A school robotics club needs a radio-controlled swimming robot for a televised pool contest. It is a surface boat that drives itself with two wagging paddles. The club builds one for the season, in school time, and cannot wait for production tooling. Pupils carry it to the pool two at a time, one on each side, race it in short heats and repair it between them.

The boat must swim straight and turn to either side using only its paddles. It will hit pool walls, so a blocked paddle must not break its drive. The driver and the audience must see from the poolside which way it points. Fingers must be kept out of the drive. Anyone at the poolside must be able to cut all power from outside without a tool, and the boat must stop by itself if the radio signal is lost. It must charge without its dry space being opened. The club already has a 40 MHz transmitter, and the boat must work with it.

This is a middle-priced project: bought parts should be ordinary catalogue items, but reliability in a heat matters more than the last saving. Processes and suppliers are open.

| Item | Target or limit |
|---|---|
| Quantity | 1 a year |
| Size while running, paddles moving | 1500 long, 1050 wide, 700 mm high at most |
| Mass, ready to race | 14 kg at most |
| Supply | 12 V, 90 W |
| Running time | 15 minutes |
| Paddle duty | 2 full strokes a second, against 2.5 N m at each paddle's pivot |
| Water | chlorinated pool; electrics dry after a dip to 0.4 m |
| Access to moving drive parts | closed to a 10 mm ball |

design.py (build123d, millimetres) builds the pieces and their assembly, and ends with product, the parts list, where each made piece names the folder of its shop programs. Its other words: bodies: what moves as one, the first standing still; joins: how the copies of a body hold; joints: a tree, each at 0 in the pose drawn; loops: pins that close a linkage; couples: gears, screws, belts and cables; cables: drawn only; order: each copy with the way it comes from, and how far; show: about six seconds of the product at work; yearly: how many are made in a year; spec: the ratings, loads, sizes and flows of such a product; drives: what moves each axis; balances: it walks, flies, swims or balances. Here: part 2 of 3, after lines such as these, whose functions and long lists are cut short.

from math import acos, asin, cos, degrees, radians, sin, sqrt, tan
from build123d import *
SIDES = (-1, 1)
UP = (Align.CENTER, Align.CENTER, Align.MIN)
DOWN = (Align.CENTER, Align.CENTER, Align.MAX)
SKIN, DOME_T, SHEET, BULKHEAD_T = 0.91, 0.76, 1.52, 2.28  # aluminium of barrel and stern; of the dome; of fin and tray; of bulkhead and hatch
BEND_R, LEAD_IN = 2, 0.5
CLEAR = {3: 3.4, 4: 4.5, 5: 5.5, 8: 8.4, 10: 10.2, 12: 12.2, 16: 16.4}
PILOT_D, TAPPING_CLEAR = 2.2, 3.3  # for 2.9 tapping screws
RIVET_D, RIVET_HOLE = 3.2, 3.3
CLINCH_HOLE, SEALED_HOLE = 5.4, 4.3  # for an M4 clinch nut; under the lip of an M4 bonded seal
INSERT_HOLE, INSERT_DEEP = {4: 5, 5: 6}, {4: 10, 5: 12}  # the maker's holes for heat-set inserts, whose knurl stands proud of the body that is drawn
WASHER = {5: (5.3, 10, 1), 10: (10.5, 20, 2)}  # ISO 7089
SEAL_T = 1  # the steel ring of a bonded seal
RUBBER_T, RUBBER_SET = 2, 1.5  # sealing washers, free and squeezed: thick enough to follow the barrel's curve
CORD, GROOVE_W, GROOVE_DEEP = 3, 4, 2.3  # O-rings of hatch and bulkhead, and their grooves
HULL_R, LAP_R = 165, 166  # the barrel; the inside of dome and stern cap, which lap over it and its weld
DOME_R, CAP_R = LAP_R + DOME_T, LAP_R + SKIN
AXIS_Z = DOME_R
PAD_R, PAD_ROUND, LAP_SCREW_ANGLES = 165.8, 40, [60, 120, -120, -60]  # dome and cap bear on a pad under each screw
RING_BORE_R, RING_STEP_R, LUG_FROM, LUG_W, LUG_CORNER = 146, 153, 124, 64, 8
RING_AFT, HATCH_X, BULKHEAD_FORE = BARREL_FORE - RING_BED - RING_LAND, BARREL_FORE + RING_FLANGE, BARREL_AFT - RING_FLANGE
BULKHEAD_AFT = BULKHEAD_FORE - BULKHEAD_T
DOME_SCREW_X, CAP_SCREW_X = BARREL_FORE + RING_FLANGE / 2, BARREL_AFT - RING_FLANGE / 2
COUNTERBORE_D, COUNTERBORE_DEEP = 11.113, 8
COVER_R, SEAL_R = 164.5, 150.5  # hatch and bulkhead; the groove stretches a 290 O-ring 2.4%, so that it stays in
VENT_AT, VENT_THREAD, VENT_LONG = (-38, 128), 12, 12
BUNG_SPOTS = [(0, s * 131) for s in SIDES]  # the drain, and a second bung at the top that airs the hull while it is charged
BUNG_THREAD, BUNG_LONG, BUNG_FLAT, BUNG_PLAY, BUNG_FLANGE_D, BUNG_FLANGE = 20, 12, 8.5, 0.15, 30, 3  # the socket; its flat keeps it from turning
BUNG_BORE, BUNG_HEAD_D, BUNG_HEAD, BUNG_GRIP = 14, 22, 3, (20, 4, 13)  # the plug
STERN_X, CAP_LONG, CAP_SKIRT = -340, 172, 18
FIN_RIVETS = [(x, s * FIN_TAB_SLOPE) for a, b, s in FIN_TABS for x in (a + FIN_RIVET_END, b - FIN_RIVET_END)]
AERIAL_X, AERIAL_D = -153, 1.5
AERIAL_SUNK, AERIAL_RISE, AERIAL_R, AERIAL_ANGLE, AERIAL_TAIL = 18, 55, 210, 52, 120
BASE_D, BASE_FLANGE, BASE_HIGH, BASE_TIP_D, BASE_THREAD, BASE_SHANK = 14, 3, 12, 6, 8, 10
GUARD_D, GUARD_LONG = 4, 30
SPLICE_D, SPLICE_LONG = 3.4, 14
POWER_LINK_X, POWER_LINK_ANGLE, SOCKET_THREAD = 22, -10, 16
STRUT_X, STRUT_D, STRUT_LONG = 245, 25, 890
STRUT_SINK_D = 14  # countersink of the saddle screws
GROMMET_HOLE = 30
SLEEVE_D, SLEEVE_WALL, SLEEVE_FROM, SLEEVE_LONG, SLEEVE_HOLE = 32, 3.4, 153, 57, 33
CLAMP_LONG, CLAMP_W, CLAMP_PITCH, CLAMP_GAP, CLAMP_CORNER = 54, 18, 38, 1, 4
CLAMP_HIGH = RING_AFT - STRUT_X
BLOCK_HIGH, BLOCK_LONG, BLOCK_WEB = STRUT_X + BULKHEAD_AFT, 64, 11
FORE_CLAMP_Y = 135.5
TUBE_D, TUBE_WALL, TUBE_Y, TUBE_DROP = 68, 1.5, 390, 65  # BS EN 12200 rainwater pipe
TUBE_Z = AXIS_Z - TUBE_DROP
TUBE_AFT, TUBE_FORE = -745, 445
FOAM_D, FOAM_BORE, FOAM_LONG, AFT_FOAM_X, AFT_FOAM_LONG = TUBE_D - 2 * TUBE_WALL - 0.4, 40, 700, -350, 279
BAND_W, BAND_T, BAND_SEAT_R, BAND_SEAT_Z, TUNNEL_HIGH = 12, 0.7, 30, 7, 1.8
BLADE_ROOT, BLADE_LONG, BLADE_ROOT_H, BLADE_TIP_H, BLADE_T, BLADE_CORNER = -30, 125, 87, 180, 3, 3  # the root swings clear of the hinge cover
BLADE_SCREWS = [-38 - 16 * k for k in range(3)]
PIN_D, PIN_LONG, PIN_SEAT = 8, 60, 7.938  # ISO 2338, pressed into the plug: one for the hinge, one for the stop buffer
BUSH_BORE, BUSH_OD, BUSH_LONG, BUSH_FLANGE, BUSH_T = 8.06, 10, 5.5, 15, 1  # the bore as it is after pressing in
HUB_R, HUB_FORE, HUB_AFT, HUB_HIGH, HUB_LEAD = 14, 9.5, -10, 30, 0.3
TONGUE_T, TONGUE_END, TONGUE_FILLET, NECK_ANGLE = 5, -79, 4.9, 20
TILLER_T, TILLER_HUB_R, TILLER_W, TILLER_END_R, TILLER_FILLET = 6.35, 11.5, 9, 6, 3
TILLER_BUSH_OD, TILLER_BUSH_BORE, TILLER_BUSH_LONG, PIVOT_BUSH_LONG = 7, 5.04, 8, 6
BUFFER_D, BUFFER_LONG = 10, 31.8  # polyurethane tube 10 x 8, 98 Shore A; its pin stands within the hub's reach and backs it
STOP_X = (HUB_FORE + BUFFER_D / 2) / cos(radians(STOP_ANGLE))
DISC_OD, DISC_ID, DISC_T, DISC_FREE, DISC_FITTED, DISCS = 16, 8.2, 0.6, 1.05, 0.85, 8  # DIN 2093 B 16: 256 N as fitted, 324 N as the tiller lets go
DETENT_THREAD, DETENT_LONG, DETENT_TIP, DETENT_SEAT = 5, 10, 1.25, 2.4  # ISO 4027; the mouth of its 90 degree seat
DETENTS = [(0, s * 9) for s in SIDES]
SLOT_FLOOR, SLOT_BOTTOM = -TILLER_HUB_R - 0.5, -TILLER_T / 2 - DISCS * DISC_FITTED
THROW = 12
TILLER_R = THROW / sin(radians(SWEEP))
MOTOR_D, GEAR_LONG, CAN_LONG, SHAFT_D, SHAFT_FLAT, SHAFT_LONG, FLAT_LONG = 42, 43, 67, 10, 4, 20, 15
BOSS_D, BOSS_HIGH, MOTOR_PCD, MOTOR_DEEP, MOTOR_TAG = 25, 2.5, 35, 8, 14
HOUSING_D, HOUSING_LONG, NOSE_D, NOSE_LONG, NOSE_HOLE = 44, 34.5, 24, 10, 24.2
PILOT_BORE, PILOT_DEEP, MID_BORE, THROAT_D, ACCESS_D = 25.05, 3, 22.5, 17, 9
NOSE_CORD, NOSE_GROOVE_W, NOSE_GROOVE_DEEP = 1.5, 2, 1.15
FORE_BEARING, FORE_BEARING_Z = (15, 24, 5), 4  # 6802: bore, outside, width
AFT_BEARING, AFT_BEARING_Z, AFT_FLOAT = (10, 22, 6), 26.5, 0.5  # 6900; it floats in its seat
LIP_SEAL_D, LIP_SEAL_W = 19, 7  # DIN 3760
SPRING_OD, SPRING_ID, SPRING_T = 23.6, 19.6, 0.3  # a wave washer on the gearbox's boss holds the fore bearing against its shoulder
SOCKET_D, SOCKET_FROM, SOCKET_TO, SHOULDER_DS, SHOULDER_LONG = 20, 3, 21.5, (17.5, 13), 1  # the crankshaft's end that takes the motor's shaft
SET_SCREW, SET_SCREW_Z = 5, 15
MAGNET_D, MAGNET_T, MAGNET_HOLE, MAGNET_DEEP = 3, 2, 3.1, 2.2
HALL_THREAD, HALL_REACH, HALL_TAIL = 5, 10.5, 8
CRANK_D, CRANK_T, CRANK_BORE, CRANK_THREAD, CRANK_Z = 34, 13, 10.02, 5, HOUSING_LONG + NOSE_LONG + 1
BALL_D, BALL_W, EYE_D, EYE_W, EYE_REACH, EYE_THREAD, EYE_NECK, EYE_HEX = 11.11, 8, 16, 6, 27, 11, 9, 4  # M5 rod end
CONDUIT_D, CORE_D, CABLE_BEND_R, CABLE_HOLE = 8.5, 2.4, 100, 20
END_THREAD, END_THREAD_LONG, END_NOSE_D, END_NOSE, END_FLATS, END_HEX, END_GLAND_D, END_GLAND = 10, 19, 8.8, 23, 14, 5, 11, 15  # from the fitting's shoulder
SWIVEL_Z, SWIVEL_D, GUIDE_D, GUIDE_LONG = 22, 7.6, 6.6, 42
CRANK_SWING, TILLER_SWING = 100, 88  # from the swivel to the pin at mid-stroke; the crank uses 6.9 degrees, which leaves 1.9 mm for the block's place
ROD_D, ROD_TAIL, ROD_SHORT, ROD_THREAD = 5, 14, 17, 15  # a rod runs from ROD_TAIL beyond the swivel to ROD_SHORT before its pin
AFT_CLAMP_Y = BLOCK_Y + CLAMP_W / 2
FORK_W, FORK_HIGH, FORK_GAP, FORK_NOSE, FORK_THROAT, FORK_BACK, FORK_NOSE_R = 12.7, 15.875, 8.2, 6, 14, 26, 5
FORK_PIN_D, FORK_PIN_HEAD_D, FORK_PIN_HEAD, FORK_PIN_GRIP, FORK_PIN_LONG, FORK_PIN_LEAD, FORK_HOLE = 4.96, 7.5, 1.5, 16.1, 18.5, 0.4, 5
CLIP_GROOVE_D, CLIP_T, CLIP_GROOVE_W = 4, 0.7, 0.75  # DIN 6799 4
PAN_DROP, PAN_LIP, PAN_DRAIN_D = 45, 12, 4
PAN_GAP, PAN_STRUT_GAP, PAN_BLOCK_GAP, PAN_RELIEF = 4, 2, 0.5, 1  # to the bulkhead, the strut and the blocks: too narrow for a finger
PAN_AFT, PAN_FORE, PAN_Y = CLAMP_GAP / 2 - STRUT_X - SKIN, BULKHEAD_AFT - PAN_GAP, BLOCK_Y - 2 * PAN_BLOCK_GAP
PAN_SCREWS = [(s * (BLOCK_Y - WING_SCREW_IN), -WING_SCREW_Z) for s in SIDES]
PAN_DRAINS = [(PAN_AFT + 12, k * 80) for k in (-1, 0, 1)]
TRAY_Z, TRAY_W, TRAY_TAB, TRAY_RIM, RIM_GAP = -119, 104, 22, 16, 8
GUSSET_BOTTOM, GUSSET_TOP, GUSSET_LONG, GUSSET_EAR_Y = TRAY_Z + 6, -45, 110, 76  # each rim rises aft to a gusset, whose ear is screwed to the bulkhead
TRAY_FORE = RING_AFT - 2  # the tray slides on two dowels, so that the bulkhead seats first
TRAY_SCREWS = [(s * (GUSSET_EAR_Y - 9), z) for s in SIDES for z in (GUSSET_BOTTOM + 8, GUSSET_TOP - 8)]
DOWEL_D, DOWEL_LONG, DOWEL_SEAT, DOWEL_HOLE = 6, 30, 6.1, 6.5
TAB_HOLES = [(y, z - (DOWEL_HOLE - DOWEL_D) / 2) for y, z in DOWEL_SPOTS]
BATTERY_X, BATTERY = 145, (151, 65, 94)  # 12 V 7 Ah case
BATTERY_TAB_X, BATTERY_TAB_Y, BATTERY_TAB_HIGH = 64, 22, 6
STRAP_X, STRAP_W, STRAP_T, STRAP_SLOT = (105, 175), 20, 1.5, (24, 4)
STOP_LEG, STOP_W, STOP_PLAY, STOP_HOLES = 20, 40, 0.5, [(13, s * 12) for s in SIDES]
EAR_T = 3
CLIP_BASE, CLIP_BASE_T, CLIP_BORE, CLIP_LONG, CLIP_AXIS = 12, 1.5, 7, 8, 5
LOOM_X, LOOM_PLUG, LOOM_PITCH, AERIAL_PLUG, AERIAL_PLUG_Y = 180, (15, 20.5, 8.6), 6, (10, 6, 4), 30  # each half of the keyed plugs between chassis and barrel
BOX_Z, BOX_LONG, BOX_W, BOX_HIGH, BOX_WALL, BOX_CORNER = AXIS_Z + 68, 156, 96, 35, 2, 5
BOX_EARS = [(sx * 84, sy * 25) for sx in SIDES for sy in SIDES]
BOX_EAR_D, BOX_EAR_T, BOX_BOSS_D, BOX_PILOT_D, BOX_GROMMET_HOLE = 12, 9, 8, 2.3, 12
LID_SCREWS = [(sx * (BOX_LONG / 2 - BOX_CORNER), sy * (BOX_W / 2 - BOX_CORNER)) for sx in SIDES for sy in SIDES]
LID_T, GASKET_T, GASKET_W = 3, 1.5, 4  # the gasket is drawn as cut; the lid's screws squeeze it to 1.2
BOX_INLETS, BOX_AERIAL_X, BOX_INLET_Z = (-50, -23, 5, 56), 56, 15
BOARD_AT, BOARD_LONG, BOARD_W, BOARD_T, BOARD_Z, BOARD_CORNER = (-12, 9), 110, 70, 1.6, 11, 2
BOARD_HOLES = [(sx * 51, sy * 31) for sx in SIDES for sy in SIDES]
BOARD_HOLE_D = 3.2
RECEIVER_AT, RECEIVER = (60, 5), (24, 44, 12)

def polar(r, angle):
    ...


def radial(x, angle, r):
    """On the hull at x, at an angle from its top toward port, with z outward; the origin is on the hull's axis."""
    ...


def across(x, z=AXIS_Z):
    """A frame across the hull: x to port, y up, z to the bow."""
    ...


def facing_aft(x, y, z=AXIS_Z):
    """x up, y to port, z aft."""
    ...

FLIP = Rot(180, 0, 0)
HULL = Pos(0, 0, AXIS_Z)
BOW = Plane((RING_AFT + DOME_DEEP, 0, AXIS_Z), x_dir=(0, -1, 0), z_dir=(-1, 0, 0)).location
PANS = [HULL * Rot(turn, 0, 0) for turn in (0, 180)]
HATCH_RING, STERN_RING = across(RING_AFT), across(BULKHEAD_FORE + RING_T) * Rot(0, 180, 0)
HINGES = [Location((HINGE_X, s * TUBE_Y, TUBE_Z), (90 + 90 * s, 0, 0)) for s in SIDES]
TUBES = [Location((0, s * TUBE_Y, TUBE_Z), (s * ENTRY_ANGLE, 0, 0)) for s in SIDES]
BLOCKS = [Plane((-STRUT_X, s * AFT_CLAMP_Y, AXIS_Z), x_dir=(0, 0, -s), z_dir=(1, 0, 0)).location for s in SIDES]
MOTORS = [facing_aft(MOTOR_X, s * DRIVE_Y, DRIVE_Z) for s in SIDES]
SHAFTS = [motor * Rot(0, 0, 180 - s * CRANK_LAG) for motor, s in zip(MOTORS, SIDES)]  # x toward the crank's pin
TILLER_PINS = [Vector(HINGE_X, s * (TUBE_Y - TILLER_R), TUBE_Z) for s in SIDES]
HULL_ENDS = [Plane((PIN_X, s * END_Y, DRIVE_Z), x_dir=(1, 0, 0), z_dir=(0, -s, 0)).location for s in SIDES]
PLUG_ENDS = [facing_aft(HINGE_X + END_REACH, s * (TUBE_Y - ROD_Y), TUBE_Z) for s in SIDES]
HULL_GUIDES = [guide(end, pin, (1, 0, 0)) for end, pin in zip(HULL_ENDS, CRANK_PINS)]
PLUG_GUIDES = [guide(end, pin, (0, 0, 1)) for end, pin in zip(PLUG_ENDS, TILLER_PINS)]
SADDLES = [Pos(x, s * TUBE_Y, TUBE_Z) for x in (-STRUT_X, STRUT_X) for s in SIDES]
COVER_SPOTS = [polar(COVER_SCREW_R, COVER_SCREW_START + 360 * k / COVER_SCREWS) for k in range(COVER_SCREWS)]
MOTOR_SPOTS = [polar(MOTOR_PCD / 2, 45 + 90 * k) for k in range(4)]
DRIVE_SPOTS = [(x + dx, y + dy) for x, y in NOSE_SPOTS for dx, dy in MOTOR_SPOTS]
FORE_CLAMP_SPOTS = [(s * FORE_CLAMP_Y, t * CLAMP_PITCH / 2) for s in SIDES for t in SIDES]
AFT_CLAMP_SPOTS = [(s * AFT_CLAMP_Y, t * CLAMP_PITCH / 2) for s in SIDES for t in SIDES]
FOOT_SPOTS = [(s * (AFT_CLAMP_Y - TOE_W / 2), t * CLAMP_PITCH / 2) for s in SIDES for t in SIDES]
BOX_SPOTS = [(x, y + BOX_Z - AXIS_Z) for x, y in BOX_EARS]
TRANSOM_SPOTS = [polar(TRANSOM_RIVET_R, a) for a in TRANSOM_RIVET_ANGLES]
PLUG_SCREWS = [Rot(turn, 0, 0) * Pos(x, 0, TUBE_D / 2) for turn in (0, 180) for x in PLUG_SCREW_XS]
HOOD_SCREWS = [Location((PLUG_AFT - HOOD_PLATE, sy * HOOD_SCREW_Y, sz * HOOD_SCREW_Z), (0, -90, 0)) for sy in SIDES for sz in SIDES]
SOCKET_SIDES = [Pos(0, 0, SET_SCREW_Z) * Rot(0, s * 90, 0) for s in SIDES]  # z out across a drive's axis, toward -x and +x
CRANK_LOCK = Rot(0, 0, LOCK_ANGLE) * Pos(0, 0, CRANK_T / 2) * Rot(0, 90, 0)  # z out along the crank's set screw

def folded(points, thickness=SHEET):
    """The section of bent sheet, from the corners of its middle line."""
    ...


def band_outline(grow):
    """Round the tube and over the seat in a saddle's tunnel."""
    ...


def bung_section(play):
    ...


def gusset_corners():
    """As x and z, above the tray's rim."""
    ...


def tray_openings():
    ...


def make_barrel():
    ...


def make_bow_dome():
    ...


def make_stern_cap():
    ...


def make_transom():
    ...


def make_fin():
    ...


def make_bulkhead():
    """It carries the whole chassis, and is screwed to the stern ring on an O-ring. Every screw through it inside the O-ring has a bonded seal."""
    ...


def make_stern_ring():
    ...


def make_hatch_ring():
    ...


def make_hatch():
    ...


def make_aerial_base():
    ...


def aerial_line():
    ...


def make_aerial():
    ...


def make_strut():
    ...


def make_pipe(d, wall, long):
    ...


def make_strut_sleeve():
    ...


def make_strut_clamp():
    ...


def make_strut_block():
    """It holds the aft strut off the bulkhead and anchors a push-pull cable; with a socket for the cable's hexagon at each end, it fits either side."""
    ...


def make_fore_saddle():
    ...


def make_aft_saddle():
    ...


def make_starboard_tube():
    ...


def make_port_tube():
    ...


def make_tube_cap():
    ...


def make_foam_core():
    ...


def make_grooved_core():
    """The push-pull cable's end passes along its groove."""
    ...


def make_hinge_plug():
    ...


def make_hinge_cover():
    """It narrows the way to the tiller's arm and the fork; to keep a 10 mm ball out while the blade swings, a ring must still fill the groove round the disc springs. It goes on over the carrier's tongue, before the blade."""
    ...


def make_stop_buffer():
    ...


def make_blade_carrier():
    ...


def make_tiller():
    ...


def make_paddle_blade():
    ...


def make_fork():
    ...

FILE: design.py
def make_fork_pin():
    with BuildPart() as pin:
        Cylinder(FORK_PIN_D / 2, FORK_PIN_LONG, align=DOWN)
        chamfer(pin.edges().group_by(Axis.Z)[0], FORK_PIN_LEAD)
        Cylinder(FORK_PIN_HEAD_D / 2, FORK_PIN_HEAD, align=UP)
        with BuildSketch(Plane.XY.offset(-FORK_PIN_GRIP)):
            Circle(FORK_PIN_D)
            Circle(CLIP_GROOVE_D / 2, mode=Mode.SUBTRACT)
        extrude(amount=-CLIP_GROOVE_W, mode=Mode.SUBTRACT)
    return pin.part


def housing_bore():
    """Diameter and z, from the gearbox's pilot through both bearings' seats to the throat."""
    fore, aft, shoulder, end = FORE_BEARING[1], AFT_BEARING[1], FORE_BEARING_Z + FORE_BEARING[2], AFT_BEARING_Z + AFT_BEARING[2] + AFT_FLOAT
    return [(PILOT_BORE + 2 * LEAD_IN, 0), (PILOT_BORE, LEAD_IN), (PILOT_BORE, PILOT_DEEP), (fore, PILOT_DEEP + LEAD_IN), (fore, shoulder), (MID_BORE, shoulder),
            (MID_BORE, AFT_BEARING_Z - 2 * LEAD_IN), (aft, AFT_BEARING_Z - LEAD_IN), (aft, end), (THROAT_D, end), (THROAT_D, HOUSING_LONG + NOSE_LONG - LIP_SEAL_W)]


def make_bearing_housing():
    """The crank's pull goes through two ball bearings into the bulkhead, so the gearbox gives only torque."""
    end = HOUSING_LONG + NOSE_LONG
    seal = [(LIP_SEAL_D, end - LIP_SEAL_W), (LIP_SEAL_D, end - LEAD_IN), (LIP_SEAL_D + 2 * LEAD_IN, end)]
    outside = [(NOSE_D - 2 * LEAD_IN, end), (NOSE_D, end - LEAD_IN), (NOSE_D, HOUSING_LONG), (HOUSING_D, HOUSING_LONG), (HOUSING_D, 0)]
    with BuildPart() as housing:
        with BuildSketch(Plane.XZ):
            Polygon(*[(d / 2, z) for d, z in housing_bore() + seal + outside], align=None)
        revolve(axis=Axis.Z)
        with BuildSketch(Plane.XY.offset(HOUSING_LONG)):
            Circle(NOSE_D / 2 + NOSE_GROOVE_W)
            Circle(NOSE_D / 2, mode=Mode.SUBTRACT)
        extrude(amount=-NOSE_GROOVE_DEEP, mode=Mode.SUBTRACT)
        with Locations(*MOTOR_SPOTS):
            Hole(SEALED_HOLE / 2)
        for side, d in zip(SOCKET_SIDES, (HALL_THREAD, ACCESS_D)):  # M5 for the Hall switch; a way to the set screw
            with Locations(side):
                Cylinder(d / 2, HOUSING_D, align=UP, mode=Mode.SUBTRACT)
    return housing.part


def crankshaft_ends():
    """Diameter and z from each end to the socket's rim: the fore bearing's seat; the journal of aft bearing, seal and crank."""
    fore, aft, end = FORE_BEARING_Z + FORE_BEARING[2], AFT_BEARING_Z, CRANK_Z + CRANK_T
    half = lambda d, shoulder_d, tip, shoulder, way: [
        (d - 2 * LEAD_IN, tip), (d, tip + way * LEAD_IN), (d, shoulder), (shoulder_d, shoulder),
        (shoulder_d, shoulder + way * SHOULDER_LONG), (SOCKET_D, shoulder + way * SHOULDER_LONG)]
    return half(FORE_BEARING[0], SHOULDER_DS[0], SOCKET_FROM, fore, 1), half(SHAFT_D, SHOULDER_DS[1], end, aft, -1)


def make_crankshaft():
    fore, aft = crankshaft_ends()
    socket = [(0, SOCKET_TO), (SHAFT_D, SOCKET_TO), (SHAFT_D, SOCKET_FROM + LEAD_IN), (SHAFT_D + 2 * LEAD_IN, SOCKET_FROM)]  # H7 for the motor's shaft
    with BuildPart() as shaft:
        with BuildSketch(Plane.XZ):
            Polygon(*[(d / 2, z) for d, z in [*socket, *fore, *aft[::-1], (0, CRANK_Z + CRANK_T)]], align=None)
        revolve(axis=Axis.Z)
        with Locations(Pos(0, 0, CRANK_Z + 1) * CRANK_LOCK * Pos(0, 0, SHAFT_FLAT)):
            Box(CRANK_T, SHAFT_D, SHAFT_D, align=UP, mode=Mode.SUBTRACT)
        with Locations(SOCKET_SIDES[0]):
            Cylinder(SET_SCREW / 2, SOCKET_D, align=UP, mode=Mode.SUBTRACT)  # M5
        with Locations(SOCKET_SIDES[1] * Pos(0, 0, SOCKET_D / 2)):
            Hole(MAGNET_HOLE / 2, MAGNET_DEEP)
    return shaft.part


def make_crank():
    with BuildPart() as crank:
        Cylinder(CRANK_D / 2, CRANK_T, align=UP)
        Hole(CRANK_BORE / 2)  # H7, a sliding fit on the crankshaft
        chamfer(crank.edges().filter_by(GeomType.CIRCLE).group_by(Axis.Z)[0], LEAD_IN)
        with Locations((THROW, 0)):
            Hole(CRANK_THREAD / 2)  # M5 crank pin
        with Locations(CRANK_LOCK):
            Cylinder(SET_SCREW / 2, CRANK_D, align=UP, mode=Mode.SUBTRACT)  # M5
    return crank.part


def make_crank_guard():
    """One lies under the cranks and one, turned over, above them. Its lip stiffens it, and its ends bear on the strut blocks if the boat is lifted by it."""
    z, aft, fore, side, corner = SKIN / 2 - PAN_DROP, PAN_AFT + SKIN / 2, PAN_FORE - SKIN / 2, PAN_Y - SKIN / 2, BEND_R + SKIN
    top = -BLOCK_LONG / 2 - PAN_BLOCK_GAP
    with BuildPart() as guard:
        section = folded([(aft, -STRUT_D / 2 - PAN_STRUT_GAP), (aft, z), (fore, z), (fore, -PAN_DROP - PAN_LIP)], SKIN)
        extrude(Plane.XZ * section, amount=PAN_Y - corner - PAN_RELIEF, both=True)
        ends = folded([(-side, top), (-side, z), (side, z), (side, top)], SKIN)
        extrude(Plane.YZ.offset(PAN_AFT + corner) * ends, amount=PAN_FORE - PAN_AFT - 2 * corner, dir=(1, 0, 0))
        with Locations(*[across(aft, 0) * Pos(*p) for p in PAN_SCREWS]):
            Hole(CLEAR[4] / 2, SKIN)
        with Locations(*[(x, y, z) for x, y in PAN_DRAINS]):
            Hole(PAN_DRAIN_D / 2, SKIN)
    return guard.part


def make_battery_tray():
    z, aft, fore, side = TRAY_Z + SHEET / 2, BULKHEAD_FORE + SHEET / 2, TRAY_FORE - SHEET / 2, TRAY_W / 2 + BEND_R + SHEET / 2
    start = BULKHEAD_FORE + RIM_GAP
    with BuildPart() as tray:
        with BuildSketch(Plane.XY.offset(TRAY_Z)), Locations((start, 0)):
            Rectangle(TRAY_FORE - BEND_R - SHEET - start, TRAY_W, align=(Align.MIN, Align.CENTER))
        extrude(amount=SHEET)
        extrude(Plane.XZ * folded([(fore - RIM_GAP, z), (fore, z), (fore, TRAY_Z - TRAY_TAB)]), amount=LUG_W / 2, both=True)
        rims = folded([(-side, TRAY_Z + TRAY_RIM), (-side, z), (side, z), (side, TRAY_Z + TRAY_RIM)])
        extrude(Plane.YZ.offset(start) * rims, amount=TRAY_FORE - RIM_GAP - start, dir=(1, 0, 0))
        for s in SIDES:
            with BuildSketch(Plane.XZ.offset(s * side)):
                Polygon(*gusset_corners(), align=None)
            extrude(amount=SHEET / 2, both=True)
            ear = folded([(start, s * side), (aft, s * side), (aft, s * GUSSET_EAR_Y)])
            extrude(Pos(0, 0, GUSSET_BOTTOM) * ear, amount=GUSSET_TOP - GUSSET_BOTTOM, dir=(0, 0, 1))
        extrude(Plane.XY.offset(TRAY_Z) * tray_openings(), amount=SHEET, mode=Mode.SUBTRACT)
        with Locations(*[across(aft, 0) * Pos(*p) for p in TRAY_SCREWS]):
            Hole(CLINCH_HOLE / 2, SHEET)
        with Locations(*[across(fore, 0) * Pos(*p) for p in TAB_HOLES]):
            Hole(DOWEL_HOLE / 2, SHEET)
    return tray.part


def make_battery_stop():
    """The battery meets its back, at x = 0."""
    with BuildPart() as stop:
        extrude(Plane.XZ * folded([(SHEET / 2, STOP_LEG), (SHEET / 2, SHEET / 2), (STOP_LEG, SHEET / 2)]), amount=STOP_W / 2, both=True)
        with Locations(*STOP_HOLES):
            Hole(CLEAR[3] / 2)
    return stop.part


BOX_GROMMETS = [*[Location((x, -BOX_W / 2, BOX_INLET_Z), (90, 0, 0)) for x in BOX_INLETS], Location((BOX_AERIAL_X, BOX_W / 2, BOX_INLET_Z), (-90, 0, 0))]


def make_control_box():
    with BuildPart() as box:
        with BuildSketch(), Locations(*BOX_EARS):
            SlotOverall(1.5 * BOX_EAR_D, BOX_EAR_D)
        extrude(amount=BOX_EAR_T)
        with BuildSketch():
            RectangleRounded(BOX_LONG, BOX_W, BOX_CORNER)
        extrude(amount=BOX_HIGH)
        with BuildSketch(Plane.XY.offset(BOX_WALL)):
            RectangleRounded(BOX_LONG - 2 * BOX_WALL, BOX_W - 2 * BOX_WALL, BOX_CORNER - BOX_WALL)
            with Locations(*LID_SCREWS):
                Circle(BOX_BOSS_D / 2, mode=Mode.SUBTRACT)
        extrude(amount=BOX_HIGH, mode=Mode.SUBTRACT)
        with Locations((*BOARD_AT, BOARD_Z)), Locations(*BOARD_HOLES):
            Cylinder(BOX_BOSS_D / 2 - 0.5, BOARD_Z - BOX_WALL, align=DOWN)
            Hole(BOX_PILOT_D / 2, BOARD_Z - BOX_WALL)
        with Locations(*[(x, y, BOX_HIGH) for x, y in LID_SCREWS]):
            Hole(BOX_PILOT_D / 2, 11)
        with Locations(*BOX_EARS):
            Hole(INSERT_HOLE[4] / 2)
        with Locations(*BOX_GROMMETS):
            Hole(BOX_GROMMET_HOLE / 2, BOX_WALL)
    return box.part


def make_box_lid():
    with BuildPart() as lid:
        with BuildSketch():
            RectangleRounded(BOX_LONG, BOX_W, BOX_CORNER)
        extrude(amount=LID_T)
        with Locations(*LID_SCREWS):
            Hole(TAPPING_CLEAR / 2)
    return lid.part


def make_box_gasket():
    with BuildPart() as gasket:
        with BuildSketch():
            RectangleRounded(BOX_LONG, BOX_W, BOX_CORNER)
            Rectangle(BOX_LONG - 2 * GASKET_W, BOX_W - 2 * GASKET_W, mode=Mode.SUBTRACT)
            with Locations(*LID_SCREWS):
                Circle(BOX_CORNER - 0.5)
        extrude(amount=GASKET_T)
        with Locations(*LID_SCREWS):
            Hole(TAPPING_CLEAR / 2)
    return gasket.part


def make_control_board():
    with BuildPart() as board:
        with BuildSketch():
            RectangleRounded(BOARD_LONG, BOARD_W, BOARD_CORNER)
        extrude(amount=BOARD_T)
        with Locations(*BOARD_HOLES):
            Hole(BOARD_HOLE_D / 2)
    return board.part


# ---------------------------------------------------------------- bought units

def make_gear_motor():
    with BuildPart() as motor:
        Cylinder(MOTOR_D / 2, GEAR_LONG, align=DOWN)
        chamfer(motor.edges().filter_by(GeomType.CIRCLE), 0.4)
        with Locations((0, 0, -GEAR_LONG)):
            Cylinder(MOTOR_D / 2 - 0.1, CAN_LONG, align=DOWN)
        fillet(motor.edges().group_by(Axis.Z)[0], 1.2)
        with Locations((0, 0, -GEAR_LONG - CAN_LONG)):
            Cylinder(6.5, 2, align=DOWN)  # rear bearing
            with GridLocations(0, 2 * MOTOR_TAG, 1, 2):
                Box(3.8, 0.5, 5, align=DOWN)  # terminals
        Cylinder(BOSS_D / 2, BOSS_HIGH, align=UP)
        with Locations(*MOTOR_SPOTS):
            Hole(4 / 2, MOTOR_DEEP)
        Hole(SHAFT_D / 2 + 0.05, MOTOR_DEEP)
    return motor.part


def make_motor_shaft():
    with BuildPart() as shaft:
        with Locations((0, 0, SHAFT_LONG)):
            Cylinder(SHAFT_D / 2 - 0.01, SHAFT_LONG + MOTOR_DEEP, align=DOWN)
            chamfer(shaft.edges().group_by(Axis.Z)[-1], 0.4)
            with Locations((-SHAFT_FLAT - SHAFT_D / 2, 0)):
                Box(SHAFT_D, SHAFT_D, FLAT_LONG, align=DOWN, mode=Mode.SUBTRACT)
    return shaft.part


def race_d(bore, outside):
    return bore + 0.32 * (outside - bore)


def make_inner_ring(bore, outside, wide):
    return make_pipe(race_d(bore, outside), (race_d(bore, outside) - bore) / 2, wide)


def make_outer_ring(bore, outside, wide):
    with BuildPart() as ring:
        Cylinder(outside / 2, wide, align=UP)
        chamfer(ring.edges().filter_by(GeomType.CIRCLE), 0.3)
        Hole(race_d(bore, outside) / 2 + 0.22)
    return ring.part


def make_bearing_spring():
    """Three waves, at its working height."""
    wave = (FORE_BEARING_Z - BOSS_HIGH - SPRING_T) / 2
    rims = [Edge.make_spline([(*polar(d / 2, a), wave + wave * cos(radians(3 * a))) for a in range(0, 360, 10)], periodic=True) for d in (SPRING_ID, SPRING_OD)]
    with BuildPart() as spring:
        extrude(Face.make_surface_from_curves(*rims), amount=SPRING_T, dir=(0, 0, 1))
    return spring.part


def make_lip_seal():
    """Its back is on z = 0; the lip, drawn as it sits on the shaft, and its spring face the water."""
    r, outside = SHAFT_D / 2, LIP_SEAL_D / 2
    with BuildPart() as seal:
        with BuildSketch(Plane.XZ):
            Polygon((outside, 0), (outside, LIP_SEAL_W - 0.7), (outside - 0.4, LIP_SEAL_W), (outside - 1.2, LIP_SEAL_W), (outside - 1.2, 2), (r + 2, 2),
                    (r + 2, 4), (r + 2.6, 4.6), (r + 2, 6.6), (r + 1.6, 6.6), (r, 5), (r + 1.2, 2), (r + 1.2, 0), align=None)
        revolve(axis=Axis.Z)
    return seal.part


def make_rod_end():
    with BuildPart() as eye:
        with Locations(Location((0, 0, 0), (90, 0, 0))):
            Cylinder(EYE_D / 2, EYE_W)
        fillet(eye.edges().filter_by(GeomType.CIRCLE), EYE_W * 0.15)
        with Locations((0, 0, -EYE_REACH)):
            Cylinder(EYE_NECK / 2, EYE_REACH - BALL_D / 4 - EYE_D / 4, align=UP)
        with BuildSketch(Plane.XY.offset(-EYE_REACH)):
            RegularPolygon(EYE_NECK / 2, 6, major_radius=False)
        extrude(amount=EYE_HEX)
        with Locations((0, 0, -EYE_REACH)):
            Cylinder(ROD_D / 2, EYE_THREAD, align=UP, mode=Mode.SUBTRACT)  # tapped
        with Locations(*[Location((0, s * EYE_W / 2, 0), (90, 0, 0)) for s in SIDES]):
            Cylinder(BALL_D * 0.35 + EYE_D * 0.15, EYE_W * 0.1, mode=Mode.SUBTRACT)  # the race lies a little below the eye's faces
        Sphere(BALL_D / 2 + 0.03, mode=Mode.SUBTRACT)
    return eye.part


def make_rod_end_ball():
    with BuildPart() as ball:
        Sphere(BALL_D / 2)
        Box(BALL_D, BALL_W, BALL_D, mode=Mode.INTERSECT)
        with Locations(Location((0, 0, 0), (90, 0, 0))):
            Cylinder(ROD_D / 2, BALL_W, mode=Mode.SUBTRACT)
    return ball.part


def make_cable_fitting():
    """The fixed end of a made-up push-pull cable: the conduit is swaged into its gland at -z, the guide swivels in its nose."""
    with BuildPart() as fitting:
        with BuildSketch():
            RegularPolygon(END_FLATS / 2, 6, major_radius=False)
        extrude(amount=-END_HEX)
        Cylinder(END_GLAND_D / 2, END_GLAND, align=DOWN)
        Cylinder(END_THREAD / 2, END_THREAD_LONG, align=UP)
        Cylinder(END_NOSE_D / 2, END_NOSE, align=UP)
        Hole(CORE_D / 2 + 0.5)
        with Locations((0, 0, SWIVEL_Z)):
            Sphere(SWIVEL_D / 2 + 0.03, mode=Mode.SUBTRACT)
    return fitting.part


def make_cable_guide():
    with BuildPart() as tube:
        Sphere(SWIVEL_D / 2)
        Cylinder(GUIDE_D / 2, GUIDE_LONG, align=UP)
        Hole(ROD_D / 2 + 0.03)
    return tube.part


def make_cable_rod(swing):
    with BuildPart() as rod:
        with Locations((0, 0, ROD_TAIL)):
            Cylinder(ROD_D / 2, swing - ROD_SHORT - ROD_TAIL, align=UP)
        chamfer(rod.edges().group_by(Axis.Z)[-1], 0.5)
    return rod.part


def make_dowel_pin(d, long):
    with BuildPart() as pin:
        Cylinder(d / 2, long, align=UP)
        chamfer(pin.edges().filter_by(GeomType.CIRCLE), 0.1 * d)
    return pin.part


def make_tiller_bush():
    return make_pipe(TILLER_BUSH_OD, (TILLER_BUSH_OD - TILLER_BUSH_BORE) / 2, TILLER_BUSH_LONG)


def make_pivot_bush():
    return make_pipe(BUSH_OD, (BUSH_OD - BUSH_BORE) / 2, PIVOT_BUSH_LONG)


def make_disc_spring():
    """At its fitted height, about its middle, with its outer edge down."""
    z = DISC_FITTED / 2
    with BuildPart() as disc:
        with BuildSketch(Plane.XZ):
            Polygon((DISC_OD / 2, -z), (DISC_OD / 2, DISC_T - z), (DISC_ID / 2, z), (DISC_ID / 2, z - DISC_T), align=None)
        revolve(axis=Axis.Z)
    return disc.part


def make_bush():
    with BuildPart() as bush:
        with Locations((0, 0, BUSH_T)):
            Cylinder(BUSH_OD / 2, BUSH_LONG, align=DOWN)
        chamfer(bush.edges().group_by(Axis.Z)[0], 0.45)
        Cylinder(BUSH_FLANGE / 2, BUSH_T, align=UP)
        Hole(BUSH_BORE / 2)
    return bush.part


def make_band_clamp():
    with BuildPart() as band:
        extrude(Plane.YZ * (band_outline(BAND_T) - band_outline(0)), amount=BAND_W / 2, both=True)
        with Locations((0, 0, -TUBE_D / 2 - 5)):  # the worm and its housing
            Cylinder(4.7, 15, rotation=(90, 0, 0))
            Cylinder(3.5, 14, rotation=(90, 0, 0), align=UP)
    return band.part


def make_battery():
    with BuildPart() as battery:
        Box(*BATTERY, align=UP)
        fillet(battery.edges().filter_by(Axis.Z), 3)
        with Locations(*[(BATTERY_TAB_X, s * BATTERY_TAB_Y, BATTERY[2]) for s in SIDES]):
            Box(0.8, 6.3, BATTERY_TAB_HIGH, align=UP)
    return battery.part


def make_battery_strap():
    with BuildPart() as strap:
        with BuildSketch(Plane.YZ), Locations((0, (BATTERY[2] - SHEET) / 2)):
            RectangleRounded(BATTERY[1] + 2 * STRAP_T, BATTERY[2] + SHEET + 2 * STRAP_T, STRAP_T)
            Rectangle(BATTERY[1], BATTERY[2] + SHEET, mode=Mode.SUBTRACT)
        extrude(amount=STRAP_W / 2, both=True)
        with Locations((0, 0, BATTERY[2])):
            Box(STRAP_W + 5, 14, 4, align=UP)  # buckle
    return strap.part


def make_fuse_holder():
    with BuildPart() as holder:
        Box(12, 14, EAR_T, align=UP)
        with Locations((0, 22)):
            Box(16, 30, 26, align=UP)
        fillet(holder.edges().group_by(Axis.Z)[-1], 2)
        Hole(CLEAR[3] / 2)
    return holder.part


def make_bilge_probe():
    with BuildPart() as probe:
        Box(14, 10, EAR_T, align=UP)
        with Locations((-12, 0)):
            Box(10, 10, 33, align=UP)
            with GridLocations(0, 6, 1, 2):
                Cylinder(0.75, 41, align=UP)  # electrodes
        Hole(CLEAR[3] / 2)
    return probe.part


def make_hall_switch():
    """Screwed home on its hexagon, its tip stands 1.5 from the crankshaft."""
    with BuildPart() as switch:
        Cylinder(HALL_THREAD / 2, HALL_REACH, align=DOWN)
        with BuildSketch():
            RegularPolygon(4, 6, major_radius=False)
        extrude(amount=3)
        Cylinder(HALL_THREAD / 2, HALL_TAIL, align=UP)
    return switch.part


def make_plug_half(size, pin):
    """Half of a keyed plug that lies on z = 0 and parts at x = 0: the plug, at +x, has a nose with one corner cut off, the socket its hollow."""
    long, wide, high = size
    y, z = wide / 2 - 1, high / 2 - 1
    with BuildPart() as half:
        Box(*size, align=(Align.MIN if pin else Align.MAX, Align.CENTER, Align.MIN))
        with BuildSketch(Plane.YZ), Locations((0, high / 2)):
            Polygon((-y, -z), (y, -z), (y, 0), (y - z, z), (-y, z), align=None)
        extrude(amount=-long / 2, mode=Mode.ADD if pin else Mode.SUBTRACT)
    return half.part


def make_splice():
    return make_pipe(SPLICE_D, (SPLICE_D - AERIAL_D) / 2, SPLICE_LONG)


def make_vent():
    """The membrane lies across the bore, behind the windows of its head."""
    with BuildPart() as vent:
        Cylinder(VENT_THREAD / 2, VENT_LONG, align=DOWN)
        with BuildSketch():
            RegularPolygon(8.5, 6, major_radius=False)
        extrude(amount=7)
        with Locations((0, 0, -VENT_LONG)):
            Hole(3.5, VENT_LONG + 2)
        with Locations((0, 0, 4)), PolarLocations(6, 6, start_angle=30):
            Box(6, 4, 2, mode=Mode.SUBTRACT)
    return vent.part


def make_receiver():
    with BuildPart() as receiver:
        Box(*RECEIVER, align=UP)
        fillet(receiver.edges().filter_by(Axis.Z), 2)
    return receiver.part


def make_link_socket():
    with BuildPart() as socket:
        Cylinder(12, 4, align=UP)
        Cylinder(SOCKET_THREAD / 2, 18, align=DOWN)
        with Locations((0, 0, -18)), GridLocations(5, 0, 3, 1):
            Box(0.8, 6.3, 7, align=DOWN)  # tabs: to the board, from the fuse, battery minus
        with Locations((0, 0, 4)):
            Hole(5.5, 16)
    return socket.part


def make_power_link():
    with BuildPart() as link:
        Cylinder(11, 10, align=UP)
        fillet(link.edges().group_by(Axis.Z)[-1], 3)
        Cylinder(5.5, 15, align=DOWN)
        with Locations((0, 0, 16)):
            Torus(8, 3, rotation=(90, 0, 0))  # pull loop
    return link.part


def make_drain_socket():
    with BuildPart() as socket:
        Cylinder(BUNG_FLANGE_D / 2, BUNG_FLANGE, align=UP)
        extrude(bung_section(0), amount=BUNG_LONG, dir=(0, 0, -1))
        Hole(BUNG_BORE / 2)
    return socket.part


def make_drain_plug():
    with BuildPart() as plug:
        Cylinder(BUNG_HEAD_D / 2, BUNG_HEAD, align=UP)
        Box(*BUNG_GRIP, align=UP)
        Cylinder(BUNG_BORE / 2, BUNG_LONG, align=DOWN)
    return plug.part


def make_tip_guard():
    with BuildPart() as guard:
        with Locations((0, 0, 2)):
            Cylinder(GUARD_D / 2, GUARD_LONG, align=DOWN)
        fillet(guard.edges().group_by(Axis.Z)[-1], 1.5)
        Cylinder(AERIAL_D / 2, GUARD_LONG, align=DOWN, mode=Mode.SUBTRACT)
    return guard.part


def make_grommet(hole, bore, outside, flange):
    with BuildPart() as grommet:
        with Locations((0, 0, flange / 2), (0, 0, -2 - flange / 2)):
            Cylinder(outside / 2, flange)
        fillet(grommet.edges().filter_by(GeomType.CIRCLE), 0.4 * flange)
        Cylinder(hole / 2, 2, align=DOWN)
        Hole(bore / 2)
    return grommet.part


def make_cable_clip():
    with BuildPart() as clip:
        Box(CLIP_BASE, CLIP_BASE, CLIP_BASE_T, align=UP)
        with BuildSketch(Plane.YZ), Locations((0, CLIP_AXIS)):
            Circle(CLIP_BORE / 2 + 1)
            Circle(CLIP_BORE / 2, mode=Mode.SUBTRACT)
            Rectangle(2, CLIP_BORE, align=(Align.CENTER, Align.MIN), mode=Mode.SUBTRACT)  # the lead snaps in here
        extrude(amount=CLIP_LONG / 2, both=True)
    return clip.part


def make_o_ring(bore, cord):
    with BuildPart() as ring:
        Torus((bore + cord) / 2, cord / 2)
    return ring.part


def make_bonded_ring():
    return make_washer(5.4, 7, SEAL_T)


def make_bonded_lip():
    """Free, it stands 0.15 proud of the steel ring on each side."""
    with BuildPart() as lip:
        with BuildSketch(Plane.XZ):
            Polygon((2.25, 0.3), (2.36, -0.15), (2.47, -0.15), (2.69, 0), (2.69, SEAL_T), (2.47, SEAL_T + 0.15), (2.36, SEAL_T + 0.15), (2.25, SEAL_T - 0.3), align=None)
        revolve(axis=Axis.Z)
    return lip.part


# ---------------------------------------------------------------- fasteners

HEADS = {"ISO4762": {4: (7, 4, 3), 5: (8.5, 5, 4)}, "ISO7380": {4: (7.6, 2.2, 2.5), 5: (9.5, 2.75, 3)}}  # across, high, key


def make_screw(standard, d, long):
    wide, high, key = HEADS[standard][d]
    with BuildPart() as screw:
        Cylinder(d / 2, long, align=DOWN)
        chamfer(screw.edges().group_by(Axis.Z)[0], 0.12 * d)
        if standard == "ISO4762":
            Cylinder(wide / 2, high, align=UP)
            chamfer(screw.edges().group_by(Axis.Z)[-1], 0.4)
        else:
            with BuildSketch(Plane.XZ):
                with BuildLine():
                    Polyline((0.4 * d, high), (0, high), (0, 0), (wide / 2, 0), (wide / 2, 0.15 * high))
                    RadiusArc((wide / 2, 0.15 * high), (0.4 * d, high), -0.55 * wide)
                make_face()
            revolve(axis=Axis.Z)
        with BuildSketch(Plane.XY.offset(high)):
            RegularPolygon(key / 2, 6, major_radius=False)
        extrude(amount=-0.55 * high, mode=Mode.SUBTRACT)
    return screw.part


def make_pan_screw(d, long, point):
    with BuildPart() as screw:
        Cylinder(d / 2, long, align=DOWN)
        chamfer(screw.edges().group_by(Axis.Z)[0], point)
        Cylinder(2.75, 2.4, align=UP)
        fillet(screw.edges().group_by(Axis.Z)[-1], 1.1)
        with Locations((0, 0, 2.4)):
            for turn in (0, 90):
                Box(3, 0.7, 1.4, rotation=(0, 0, turn), align=DOWN, mode=Mode.SUBTRACT)
    return screw.part


SUNK_HEAD_D = 11.2  # ISO 10642 M5


def make_sunk_screw(long):
    with BuildPart() as screw:
        Cylinder(5 / 2, long, align=DOWN)
        chamfer(screw.edges().group_by(Axis.Z)[0], 0.5)
        Cone(5 / 2, SUNK_HEAD_D / 2, (SUNK_HEAD_D - 5) / 2, align=DOWN)
        with BuildSketch():
            RegularPolygon(3 / 2, 6, major_radius=False)
        extrude(amount=-2, mode=Mode.SUBTRACT)
    return screw.part


def make_stud(d, long, key=0, tip=None):
    with BuildPart() as stud:
        Cylinder(d / 2, long, align=DOWN)
        chamfer(stud.edges().group_by(Axis.Z)[0], (d - tip) / 2 if tip else 0.12 * d)
        if key:
            with BuildSketch():
                RegularPolygon(key / 2, 6, major_radius=False)
            extrude(amount=-3, mode=Mode.SUBTRACT)
    return stud.part


def make_nut(d, flats, high, collar=0):
    with BuildPart() as nut:
        Cylinder(0.58 * flats, high, align=UP)
        chamfer(nut.edges().filter_by(GeomType.CIRCLE), min(0.07 * flats, high / 4))
        with BuildSketch():
            RegularPolygon(flats / 2, 6, major_radius=False)
        extrude(amount=high, mode=Mode.INTERSECT)
        if collar:
            Cylinder(0.45 * flats, high + collar, align=UP)
        Hole(d / 2)
    return nut.part


def make_washer(bore, outside, thick):
    return make_pipe(outside, (outside - bore) / 2, thick)


def make_insert(d, long):
    with BuildPart() as insert:
        Cylinder((d + 1) / 2, long, align=DOWN)
        Hole(d / 2)
    return insert.part


def make_clinch_nut():
    with BuildPart() as nut:
        Cylinder(7.9 / 2, 2, align=UP)
        Cylinder(CLINCH_HOLE / 2, 0.9, align=DOWN)
        Hole(4 / 2)
    return nut.part


def make_e_clip():
    with BuildPart() as clip:
        with BuildSketch():
            Circle(9 / 2)
            Circle(CLIP_GROOVE_D / 2, mode=Mode.SUBTRACT)
            Rectangle(5, 3.3, align=(Align.MIN, Align.CENTER), mode=Mode.SUBTRACT)
        extrude(amount=CLIP_T)
    return clip.part


def make_magnet():
    with BuildPart() as magnet:
        Cylinder(MAGNET_D / 2, MAGNET_T, align=UP)
        chamfer(magnet.edges().filter_by(GeomType.CIRCLE), 0.15)
    return magnet.part


def make_rivet(grip):
    """A solid round-head rivet, as set."""
    r, head_r, high = RIVET_D / 2, 0.875 * RIVET_D, 0.6 * RIVET_D
    dome_r = (head_r ** 2 + high ** 2) / (2 * high)
    with BuildPart() as rivet:
        with BuildSketch(Plane.XZ):
            with BuildLine():
                RadiusArc((0, high), (head_r, 0), dome_r)
                Polyline((head_r, 0), (r, 0), (r, -grip), (head_r, -grip))
                RadiusArc((head_r, -grip), (0, -grip - high), dome_r)
                Line((0, -grip - high), (0, high))
            make_face()
        revolve(axis=Axis.Z)
    return rivet.part


# ---------------------------------------------------------------- assembly

def under_roof(x, angle, wide):
    """Inside the barrel's top, with z inward, for something flat whose edges meet the curved skin."""
    return HULL * radial(x, angle, HULL_R - SKIN - wide ** 2 / 8 / HULL_R) * FLIP


LOOM = under_roof(LOOM_X, POWER_LINK_ANGLE, LOOM_PLUG[1])
AERIAL_JACK = Location((BULKHEAD_FORE + BOX_INLET_Z, AERIAL_PLUG_Y, BOX_Z + BOX_W / 2), (0, 0, -90))
SEALED = [  # under the head of each screw through the bulkhead
    *[across(BULKHEAD_AFT) * Pos(*p) * FLIP for p in DRIVE_SPOTS + BOX_SPOTS + TRAY_SCREWS], *[across(BULKHEAD_FORE) * Pos(*p) for p in FOOT_SPOTS]]
MOTOR_SEALS, BOX_SEALS, TRAY_SEALS, BLOCK_SEALS = range(0, 8), range(8, 12), range(12, 16), range(16, 20)

if __name__ == "__main__":
    screw_m4x10, screw_m4x12, screw_m5x16 = make_screw("ISO7380", 4, 10), make_screw("ISO7380", 4, 12), make_screw("ISO7380", 5, 16)
    screw_m4x45, screw_m5x20, screw_m5x30, screw_m5x65 = make_screw("ISO4762", 4, 45), make_screw("ISO4762", 5, 20), make_screw("ISO4762", 5, 30), make_screw("ISO4762", 5, 65)
    screw_m3x10, tapping_13, tapping_9 = make_pan_screw(3, 10, 0.35), make_pan_screw(2.9, 13, 1.1), make_pan_screw(2.9, 9.5, 1.1)
    saddle_screw, set_screw_6, set_screw_12 = make_sunk_screw(30), make_stud(SET_SCREW, 6, 2.5), make_stud(SET_SCREW, 12, 2.5)
    nyloc_m3, nyloc_m5, thin_nut_m5, thin_nut_m10 = make_nut(3, 5.5, 2.4, 1.6), make_nut(5, 8, 4.7, 1.5), make_nut(5, 8, 2.5), make_nut(10, 16, 5)
    washer_m5, washer_m10, bonded_ring, bonded_lip = make_washer(*WASHER[5]), make_washer(*WASHER[10]), make_bonded_ring(), make_bonded_lip()
    insert_m4, insert_m5, clinch_nut, e_clip, magnet = make_insert(4, 8), make_insert(5, 10), make_clinch_nut(), make_e_clip(), make_magnet()
    fin_rivet, transom_rivet, pin, dowel = make_rivet(SHEET + SKIN), make_rivet(2 * SKIN), make_dowel_pin(PIN_D, PIN_LONG), make_dowel_pin(DOWEL_D, DOWEL_LONG)
    strut_grommet, grommet = make_grommet(GROMMET_HOLE, 24, 35, 2), make_grommet(BOX_GROMMET_HOLE, 8, 16, 2)
    cover_o_ring, nose_o_ring = make_o_ring(2 * SEAL_R - GROOVE_W, CORD), make_o_ring(NOSE_D, NOSE_CORD)
    strut, sleeve, clamp, block, band = make_strut(), make_strut_sleeve(), make_strut_clamp(), make_strut_block(), make_band_clamp()
    fore_saddle, aft_saddle, tube_cap, foam_core, grooved_core = make_fore_saddle(), make_aft_saddle(), make_tube_cap(), make_foam_core(), make_grooved_core()
    plug, buffer, bush, tiller_bush, carrier, blade = make_hinge_plug(), make_stop_buffer(), make_bush(), make_tiller_bush(), make_blade_carrier(), make_paddle_blade()
    tiller, pivot_bush, disc_spring, detent_screw = make_tiller(), make_pivot_bush(), make_disc_spring(), make_stud(DETENT_THREAD, DETENT_LONG, 2.5, DETENT_TIP)
    hinge_cover = make_hinge_cover()
    motor, shaft, housing, crankshaft, crank, hall = make_gear_motor(), make_motor_shaft(), make_bearing_housing(), make_crankshaft(), make_crank(), make_hall_switch()
    fore_inner, fore_outer, aft_inner, aft_outer = make_inner_ring(*FORE_BEARING), make_outer_ring(*FORE_BEARING), make_inner_ring(*AFT_BEARING), make_outer_ring(*AFT_BEARING)
    bearing_spring, lip_seal, rod_end, ball = make_bearing_spring(), make_lip_seal(), make_rod_end(), make_rod_end_ball()
    fitting, cable_guide, fork, fork_pin = make_cable_fitting(), make_cable_guide(), make_fork(), make_fork_pin()
    cable_rod, long_rod = make_cable_rod(TILLER_SWING), make_cable_rod(CRANK_SWING)
    strap, battery_stop, cable_clip, crank_guard = make_battery_strap(), make_battery_stop(), make_cable_clip(), make_crank_guard()
    drain_socket, drain_plug, drain_nut = make_drain_socket(), make_drain_plug(), make_nut(BUNG_THREAD, 24, 3)
    drain_seal, plug_seal = make_washer(BUNG_THREAD, BUNG_FLANGE_D - 2, RUBBER_T), make_washer(BUNG_BORE, BUNG_HEAD_D, RUBBER_T)

    W5, W10 = (WASHER[d][2] for d in (5, 10))
    ALONG_X = Rot(0, 90, 0)
    AERIAL = HULL * radial(AERIAL_X, 0, HULL_R + RUBBER_SET)
    SOCKET = HULL * radial(POWER_LINK_X, POWER_LINK_ANGLE, HULL_R + RUBBER_SET)
    VENT, *BUNGS = [across(BULKHEAD_AFT - RUBBER_SET) * Pos(*p) * FLIP for p in (VENT_AT, *BUNG_SPOTS)]
    PAN_BOLTS = [pan * across(PAN_AFT, 0) * Pos(*p) * FLIP for pan in PANS for p in PAN_SCREWS]
    BLADE_BOLTS = [h * Location((x, BLADE_T / 2, 0), (-90, 0, 0)) for h in HINGES for x in BLADE_SCREWS]
    EYES = [place * Pos(0, 0, CRANK_SWING) for place in HULL_GUIDES]
    FORKS = [Plane(p, x_dir=place.position - p, z_dir=(0, 0, 1)).location for p, place in zip(TILLER_PINS, PLUG_GUIDES)]
    under_head = Pos(0, 0, SEAL_T)
    whip = aerial_line()

    assembly = Compound(children=[
        HULL * make_barrel(),  # Barrel-1
        BOW * make_bow_dome(),  # Bow dome-1
        across(STERN_X) * make_stern_cap(),  # Stern cap-1
        across(STERN_X - SKIN) * make_transom(),  # Transom-1
        HULL * make_fin(),  # Fin-1
        STERN_RING * make_stern_ring(),  # Stern ring-1
        across(BULKHEAD_AFT) * make_bulkhead(),  # Bulkhead-1
        across(BULKHEAD_FORE + GROOVE_DEEP / 2) * cover_o_ring,  # Bulkhead O-ring-1
        *[across(BULKHEAD_FORE) * Pos(*p) * FLIP * insert_m4 for p in COVER_SPOTS],  # Bulkhead insert
        *[across(BULKHEAD_AFT) * Pos(*p) * FLIP * screw_m4x10 for p in COVER_SPOTS],  # Bulkhead screw
        HATCH_RING * make_hatch_ring(),  # Hatch ring-1
        across(HATCH_X) * make_hatch(),  # Hatch-1
        across(HATCH_X - GROOVE_DEEP / 2) * cover_o_ring,  # Hatch O-ring-1
        *[across(HATCH_X) * Pos(*p) * insert_m4 for p in COVER_SPOTS],  # Hatch insert
        *[across(HATCH_X + BULKHEAD_T) * Pos(*p) * screw_m4x10 for p in COVER_SPOTS],  # Hatch screw
        *[HULL * radial(DOME_SCREW_X, a, PAD_R) * insert_m4 for a in LAP_SCREW_ANGLES],  # Dome insert
        *[HULL * radial(DOME_SCREW_X, a, DOME_R) * screw_m4x10 for a in LAP_SCREW_ANGLES],  # Dome screw
        *[HULL * radial(CAP_SCREW_X, a, PAD_R) * insert_m4 for a in LAP_SCREW_ANGLES],  # Stern insert
        *[HULL * radial(CAP_SCREW_X, a, CAP_R) * screw_m4x10 for a in LAP_SCREW_ANGLES],  # Stern screw
        *[HULL * radial(x, a, HULL_R + SHEET) * fin_rivet for x, a in FIN_RIVETS],  # Fin rivet
        *[across(STERN_X - SKIN) * Pos(*p) * FLIP * transom_rivet for p in TRANSOM_SPOTS],  # Transom rivet
        *[place * bonded_ring for place in SEALED],  # Bonded seal ring
        *[place * bonded_lip for place in SEALED],  # Bonded seal lip
        *[place * drain_socket for place in BUNGS],  # Drain socket
        *[place * FLIP * drain_seal for place in BUNGS],  # Drain seal
        *[across(BULKHEAD_FORE) * Pos(*p) * drain_nut for p in BUNG_SPOTS],  # Drain nut
        *[place * Pos(0, 0, BUNG_FLANGE + RUBBER_SET) * drain_plug for place in BUNGS],  # Drain plug
        *[place * Pos(0, 0, BUNG_FLANGE + RUBBER_SET) * FLIP * plug_seal for place in BUNGS],  # Plug seal
        VENT * make_vent(),  # Vent-1
        VENT * FLIP * make_washer(VENT_THREAD, 17, RUBBER_T),  # Vent seal-1
        across(BULKHEAD_FORE) * Pos(*VENT_AT) * make_nut(VENT_THREAD, 18, 6),  # Vent nut-1
        AERIAL * make_aerial_base(),  # Aerial base-1
        AERIAL * FLIP * make_washer(BASE_THREAD, BASE_D, RUBBER_T),  # Aerial seal-1
        under_roof(AERIAL_X, 0, 13) * make_nut(BASE_THREAD, 13, 4),  # Aerial nut-1
        AERIAL * make_aerial(),  # Aerial-1
        AERIAL * Plane(whip @ 1, z_dir=whip % 1).location * make_tip_guard(),  # Tip guard-1
        AERIAL * Pos(0, 0, -AERIAL_SUNK - SPLICE_LONG / 2) * make_splice(),  # Aerial splice-1
        AERIAL_JACK * make_plug_half(AERIAL_PLUG, pin=False),  # Aerial socket-1
        AERIAL_JACK * make_plug_half(AERIAL_PLUG, pin=True),  # Aerial plug-1
        SOCKET * make_link_socket(),  # Link socket-1
        SOCKET * FLIP * make_washer(SOCKET_THREAD, 24, RUBBER_T),  # Socket seal-1
        under_roof(POWER_LINK_X, POWER_LINK_ANGLE, 24) * make_nut(SOCKET_THREAD, 24, 8),  # Socket nut-1
        SOCKET * Pos(0, 0, 4) * make_power_link(),  # Power link-1
        LOOM * make_plug_half(LOOM_PLUG, pin=False),  # Loom socket-1
        LOOM * make_plug_half(LOOM_PLUG, pin=True),  # Loom plug-1

        *[Pos(x, 0, AXIS_Z) * strut for x in (STRUT_X, -STRUT_X)],  # Strut
        *[HULL * radial(STRUT_X, s * 90, HULL_R) * strut_grommet for s in SIDES],  # Strut grommet
        *[HULL * radial(-STRUT_X, s * 90, SLEEVE_FROM) * sleeve for s in SIDES],  # Strut sleeve
        *[facing_aft(STRUT_X, s * FORE_CLAMP_Y) * FLIP * clamp for s in SIDES],  # Strut clamp
        *[facing_aft(STRUT_X, s * FORE_CLAMP_Y) * clamp for s in SIDES],  # Strut clamp
        *[facing_aft(-STRUT_X, s * AFT_CLAMP_Y) * clamp for s in SIDES],  # Strut clamp
        *[place * block for place in BLOCKS],  # Strut block
        *[across(HATCH_X - COUNTERBORE_DEEP) * Pos(*p) * screw_m5x65 for p in FORE_CLAMP_SPOTS],  # Fore clamp screw
        *[across(STRUT_X - CLAMP_HIGH) * Pos(*p) * FLIP * washer_m5 for p in FORE_CLAMP_SPOTS],  # Fore clamp washer
        *[across(STRUT_X - CLAMP_HIGH - W5) * Pos(*p) * FLIP * nyloc_m5 for p in FORE_CLAMP_SPOTS],  # Fore clamp nut
        *[across(BULKHEAD_AFT) * Pos(*p) * insert_m4 for p in FOOT_SPOTS],  # Block insert
        *[across(CLAMP_GAP / 2 - STRUT_X) * Pos(*p) * FLIP * insert_m5 for p in AFT_CLAMP_SPOTS],  # Clamp insert
        *[SEALED[k] * under_head * screw_m4x12 for k in BLOCK_SEALS],  # Block screw with thread lock
        *[across(-STRUT_X - CLAMP_HIGH) * Pos(*p) * FLIP * washer_m5 for p in AFT_CLAMP_SPOTS],  # Aft clamp washer
        *[across(-STRUT_X - CLAMP_HIGH - W5) * Pos(*p) * FLIP * screw_m5x30 for p in AFT_CLAMP_SPOTS],  # Aft clamp screw

        TUBES[0] * make_starboard_tube(),  # Starboard tube-1
        TUBES[1] * make_port_tube(),  # Port tube-1
        *[Pos(TUBE_FORE, s * TUBE_Y, TUBE_Z) * ALONG_X * tube_cap for s in SIDES],  # Tube cap
        *[Pos(TUBE_FORE, s * TUBE_Y, TUBE_Z) * ALONG_X * foam_core for s in SIDES],  # Foam core
        *[Location((AFT_FOAM_X, s * TUBE_Y, TUBE_Z), (s * 90, 0, 0)) * grooved_core for s in SIDES],  # Grooved core
        *[place * aft_saddle for place in SADDLES[:2]],  # Aft saddle
        *[place * fore_saddle for place in SADDLES[2:]],  # Fore saddle
        *[place * band for place in SADDLES],  # Band clamp
        *[place * Pos(0, 0, TUBE_DROP - STRUT_D / 2) * insert_m5 for place in SADDLES],  # Saddle insert
        *[place * Pos(0, 0, TUBE_DROP + (STRUT_D - STRUT_SINK_D + SUNK_HEAD_D) / 2) * saddle_screw for place in SADDLES],  # Saddle screw

        *[h * plug for h in HINGES],  # Hinge plug
        *[h * place * tapping_13 for h in HINGES for place in PLUG_SCREWS],  # Plug screw
        *[h * hinge_cover for h in HINGES],  # Hinge cover
        *[h * place * tapping_13 for h in HINGES for place in HOOD_SCREWS],  # Hinge cover screw
        *[h * Pos(x, 0, -PIN_LONG / 2) * pin for x in (0, STOP_X) for h in HINGES],  # Hinge pin
        *[h * Pos(STOP_X, 0, -BUFFER_LONG / 2) * buffer for h in HINGES],  # Stop buffer
        *[h * carrier for h in HINGES],  # Blade carrier
        *[h * Rot(turn, 0, 0) * Pos(0, 0, HUB_HIGH / 2) * bush for h in HINGES for turn in (0, 180)],  # Hinge bush
        *[h * tiller for h in HINGES],  # Tiller
        *[h * Pos(0, 0, -PIVOT_BUSH_LONG / 2) * pivot_bush for h in HINGES],  # Pivot bush
        *[h * Pos(0, TILLER_R, -TILLER_BUSH_LONG / 2) * tiller_bush for h in HINGES],  # Tiller bush
        *[h * Pos(0, 0, SLOT_BOTTOM + (k + 0.5) * DISC_FITTED) * Rot(180 * k, 0, 0) * disc_spring for h in HINGES for k in range(DISCS)],  # Disc spring
        *[h * Pos(*p, (TILLER_T - DETENT_SEAT + DETENT_TIP) / 2 + DETENT_LONG) * detent_screw for h in HINGES for p in DETENTS],  # Detent screw with thread lock
        *[h * Location((0, BLADE_T / 2, 0), (90, 0, 0)) * blade for h in HINGES],  # Paddle blade
        *[place * washer_m5 for place in BLADE_BOLTS],  # Blade washer
        *[place * Pos(0, 0, W5) * screw_m5x16 for place in BLADE_BOLTS],  # Blade screw
        *[place * Pos(0, 0, -BLADE_T - TONGUE_T) * FLIP * nyloc_m5 for place in BLADE_BOLTS],  # Blade nut

        *[place * fitting for place in HULL_ENDS + PLUG_ENDS],  # Cable fitting
        *[place * cable_guide for place in HULL_GUIDES + PLUG_GUIDES],  # Cable guide
        *[place * long_rod for place in HULL_GUIDES],  # Long cable rod
        *[place * cable_rod for place in PLUG_GUIDES],  # Cable rod
        *[place * Pos(0, 0, BLOCK_WEB) * washer_m10 for place in HULL_ENDS],  # Fitting washer
        *[place * Pos(0, 0, BLOCK_WEB + W10) * thin_nut_m10 for place in HULL_ENDS],  # Fitting nut with thread lock
        *[place * Pos(0, 0, CRANK_SWING - EYE_REACH) * FLIP * thin_nut_m5 for place in HULL_GUIDES],  # Rod locknut
        *[place * Pos(0, 0, TILLER_SWING - FORK_BACK) * FLIP * thin_nut_m5 for place in PLUG_GUIDES],  # Rod locknut
        *[place * rod_end for place in EYES],  # Rod end
        *[place * ball for place in EYES],  # Rod end ball
        *[place * fork for place in FORKS],  # Fork
        *[place * Pos(0, 0, FORK_HIGH / 2) * fork_pin for place in FORKS],  # Fork pin
        *[place * Pos(0, 0, FORK_HIGH / 2 - FORK_PIN_GRIP - CLIP_GROOVE_W) * e_clip for place in FORKS],  # Fork clip

        *[place * motor for place in MOTORS],  # Gear motor
        *[place * shaft for place in SHAFTS],  # Motor shaft
        *[place * housing for place in MOTORS],  # Bearing housing
        *[place * Pos(0, 0, HOUSING_LONG - NOSE_GROOVE_DEEP / 2) * nose_o_ring for place in MOTORS],  # Housing O-ring
        *[SEALED[k] * under_head * screw_m4x45 for k in MOTOR_SEALS],  # Motor screw with thread lock
        *[place * Pos(0, 0, BOSS_HIGH) * bearing_spring for place in MOTORS],  # Bearing spring
        *[place * Pos(0, 0, FORE_BEARING_Z) * fore_outer for place in MOTORS],  # Fore bearing outer ring
        *[place * Pos(0, 0, FORE_BEARING_Z) * fore_inner for place in MOTORS],  # Fore bearing inner ring
        *[place * Pos(0, 0, AFT_BEARING_Z) * aft_outer for place in MOTORS],  # Aft bearing outer ring
        *[place * Pos(0, 0, AFT_BEARING_Z) * aft_inner for place in MOTORS],  # Aft bearing inner ring
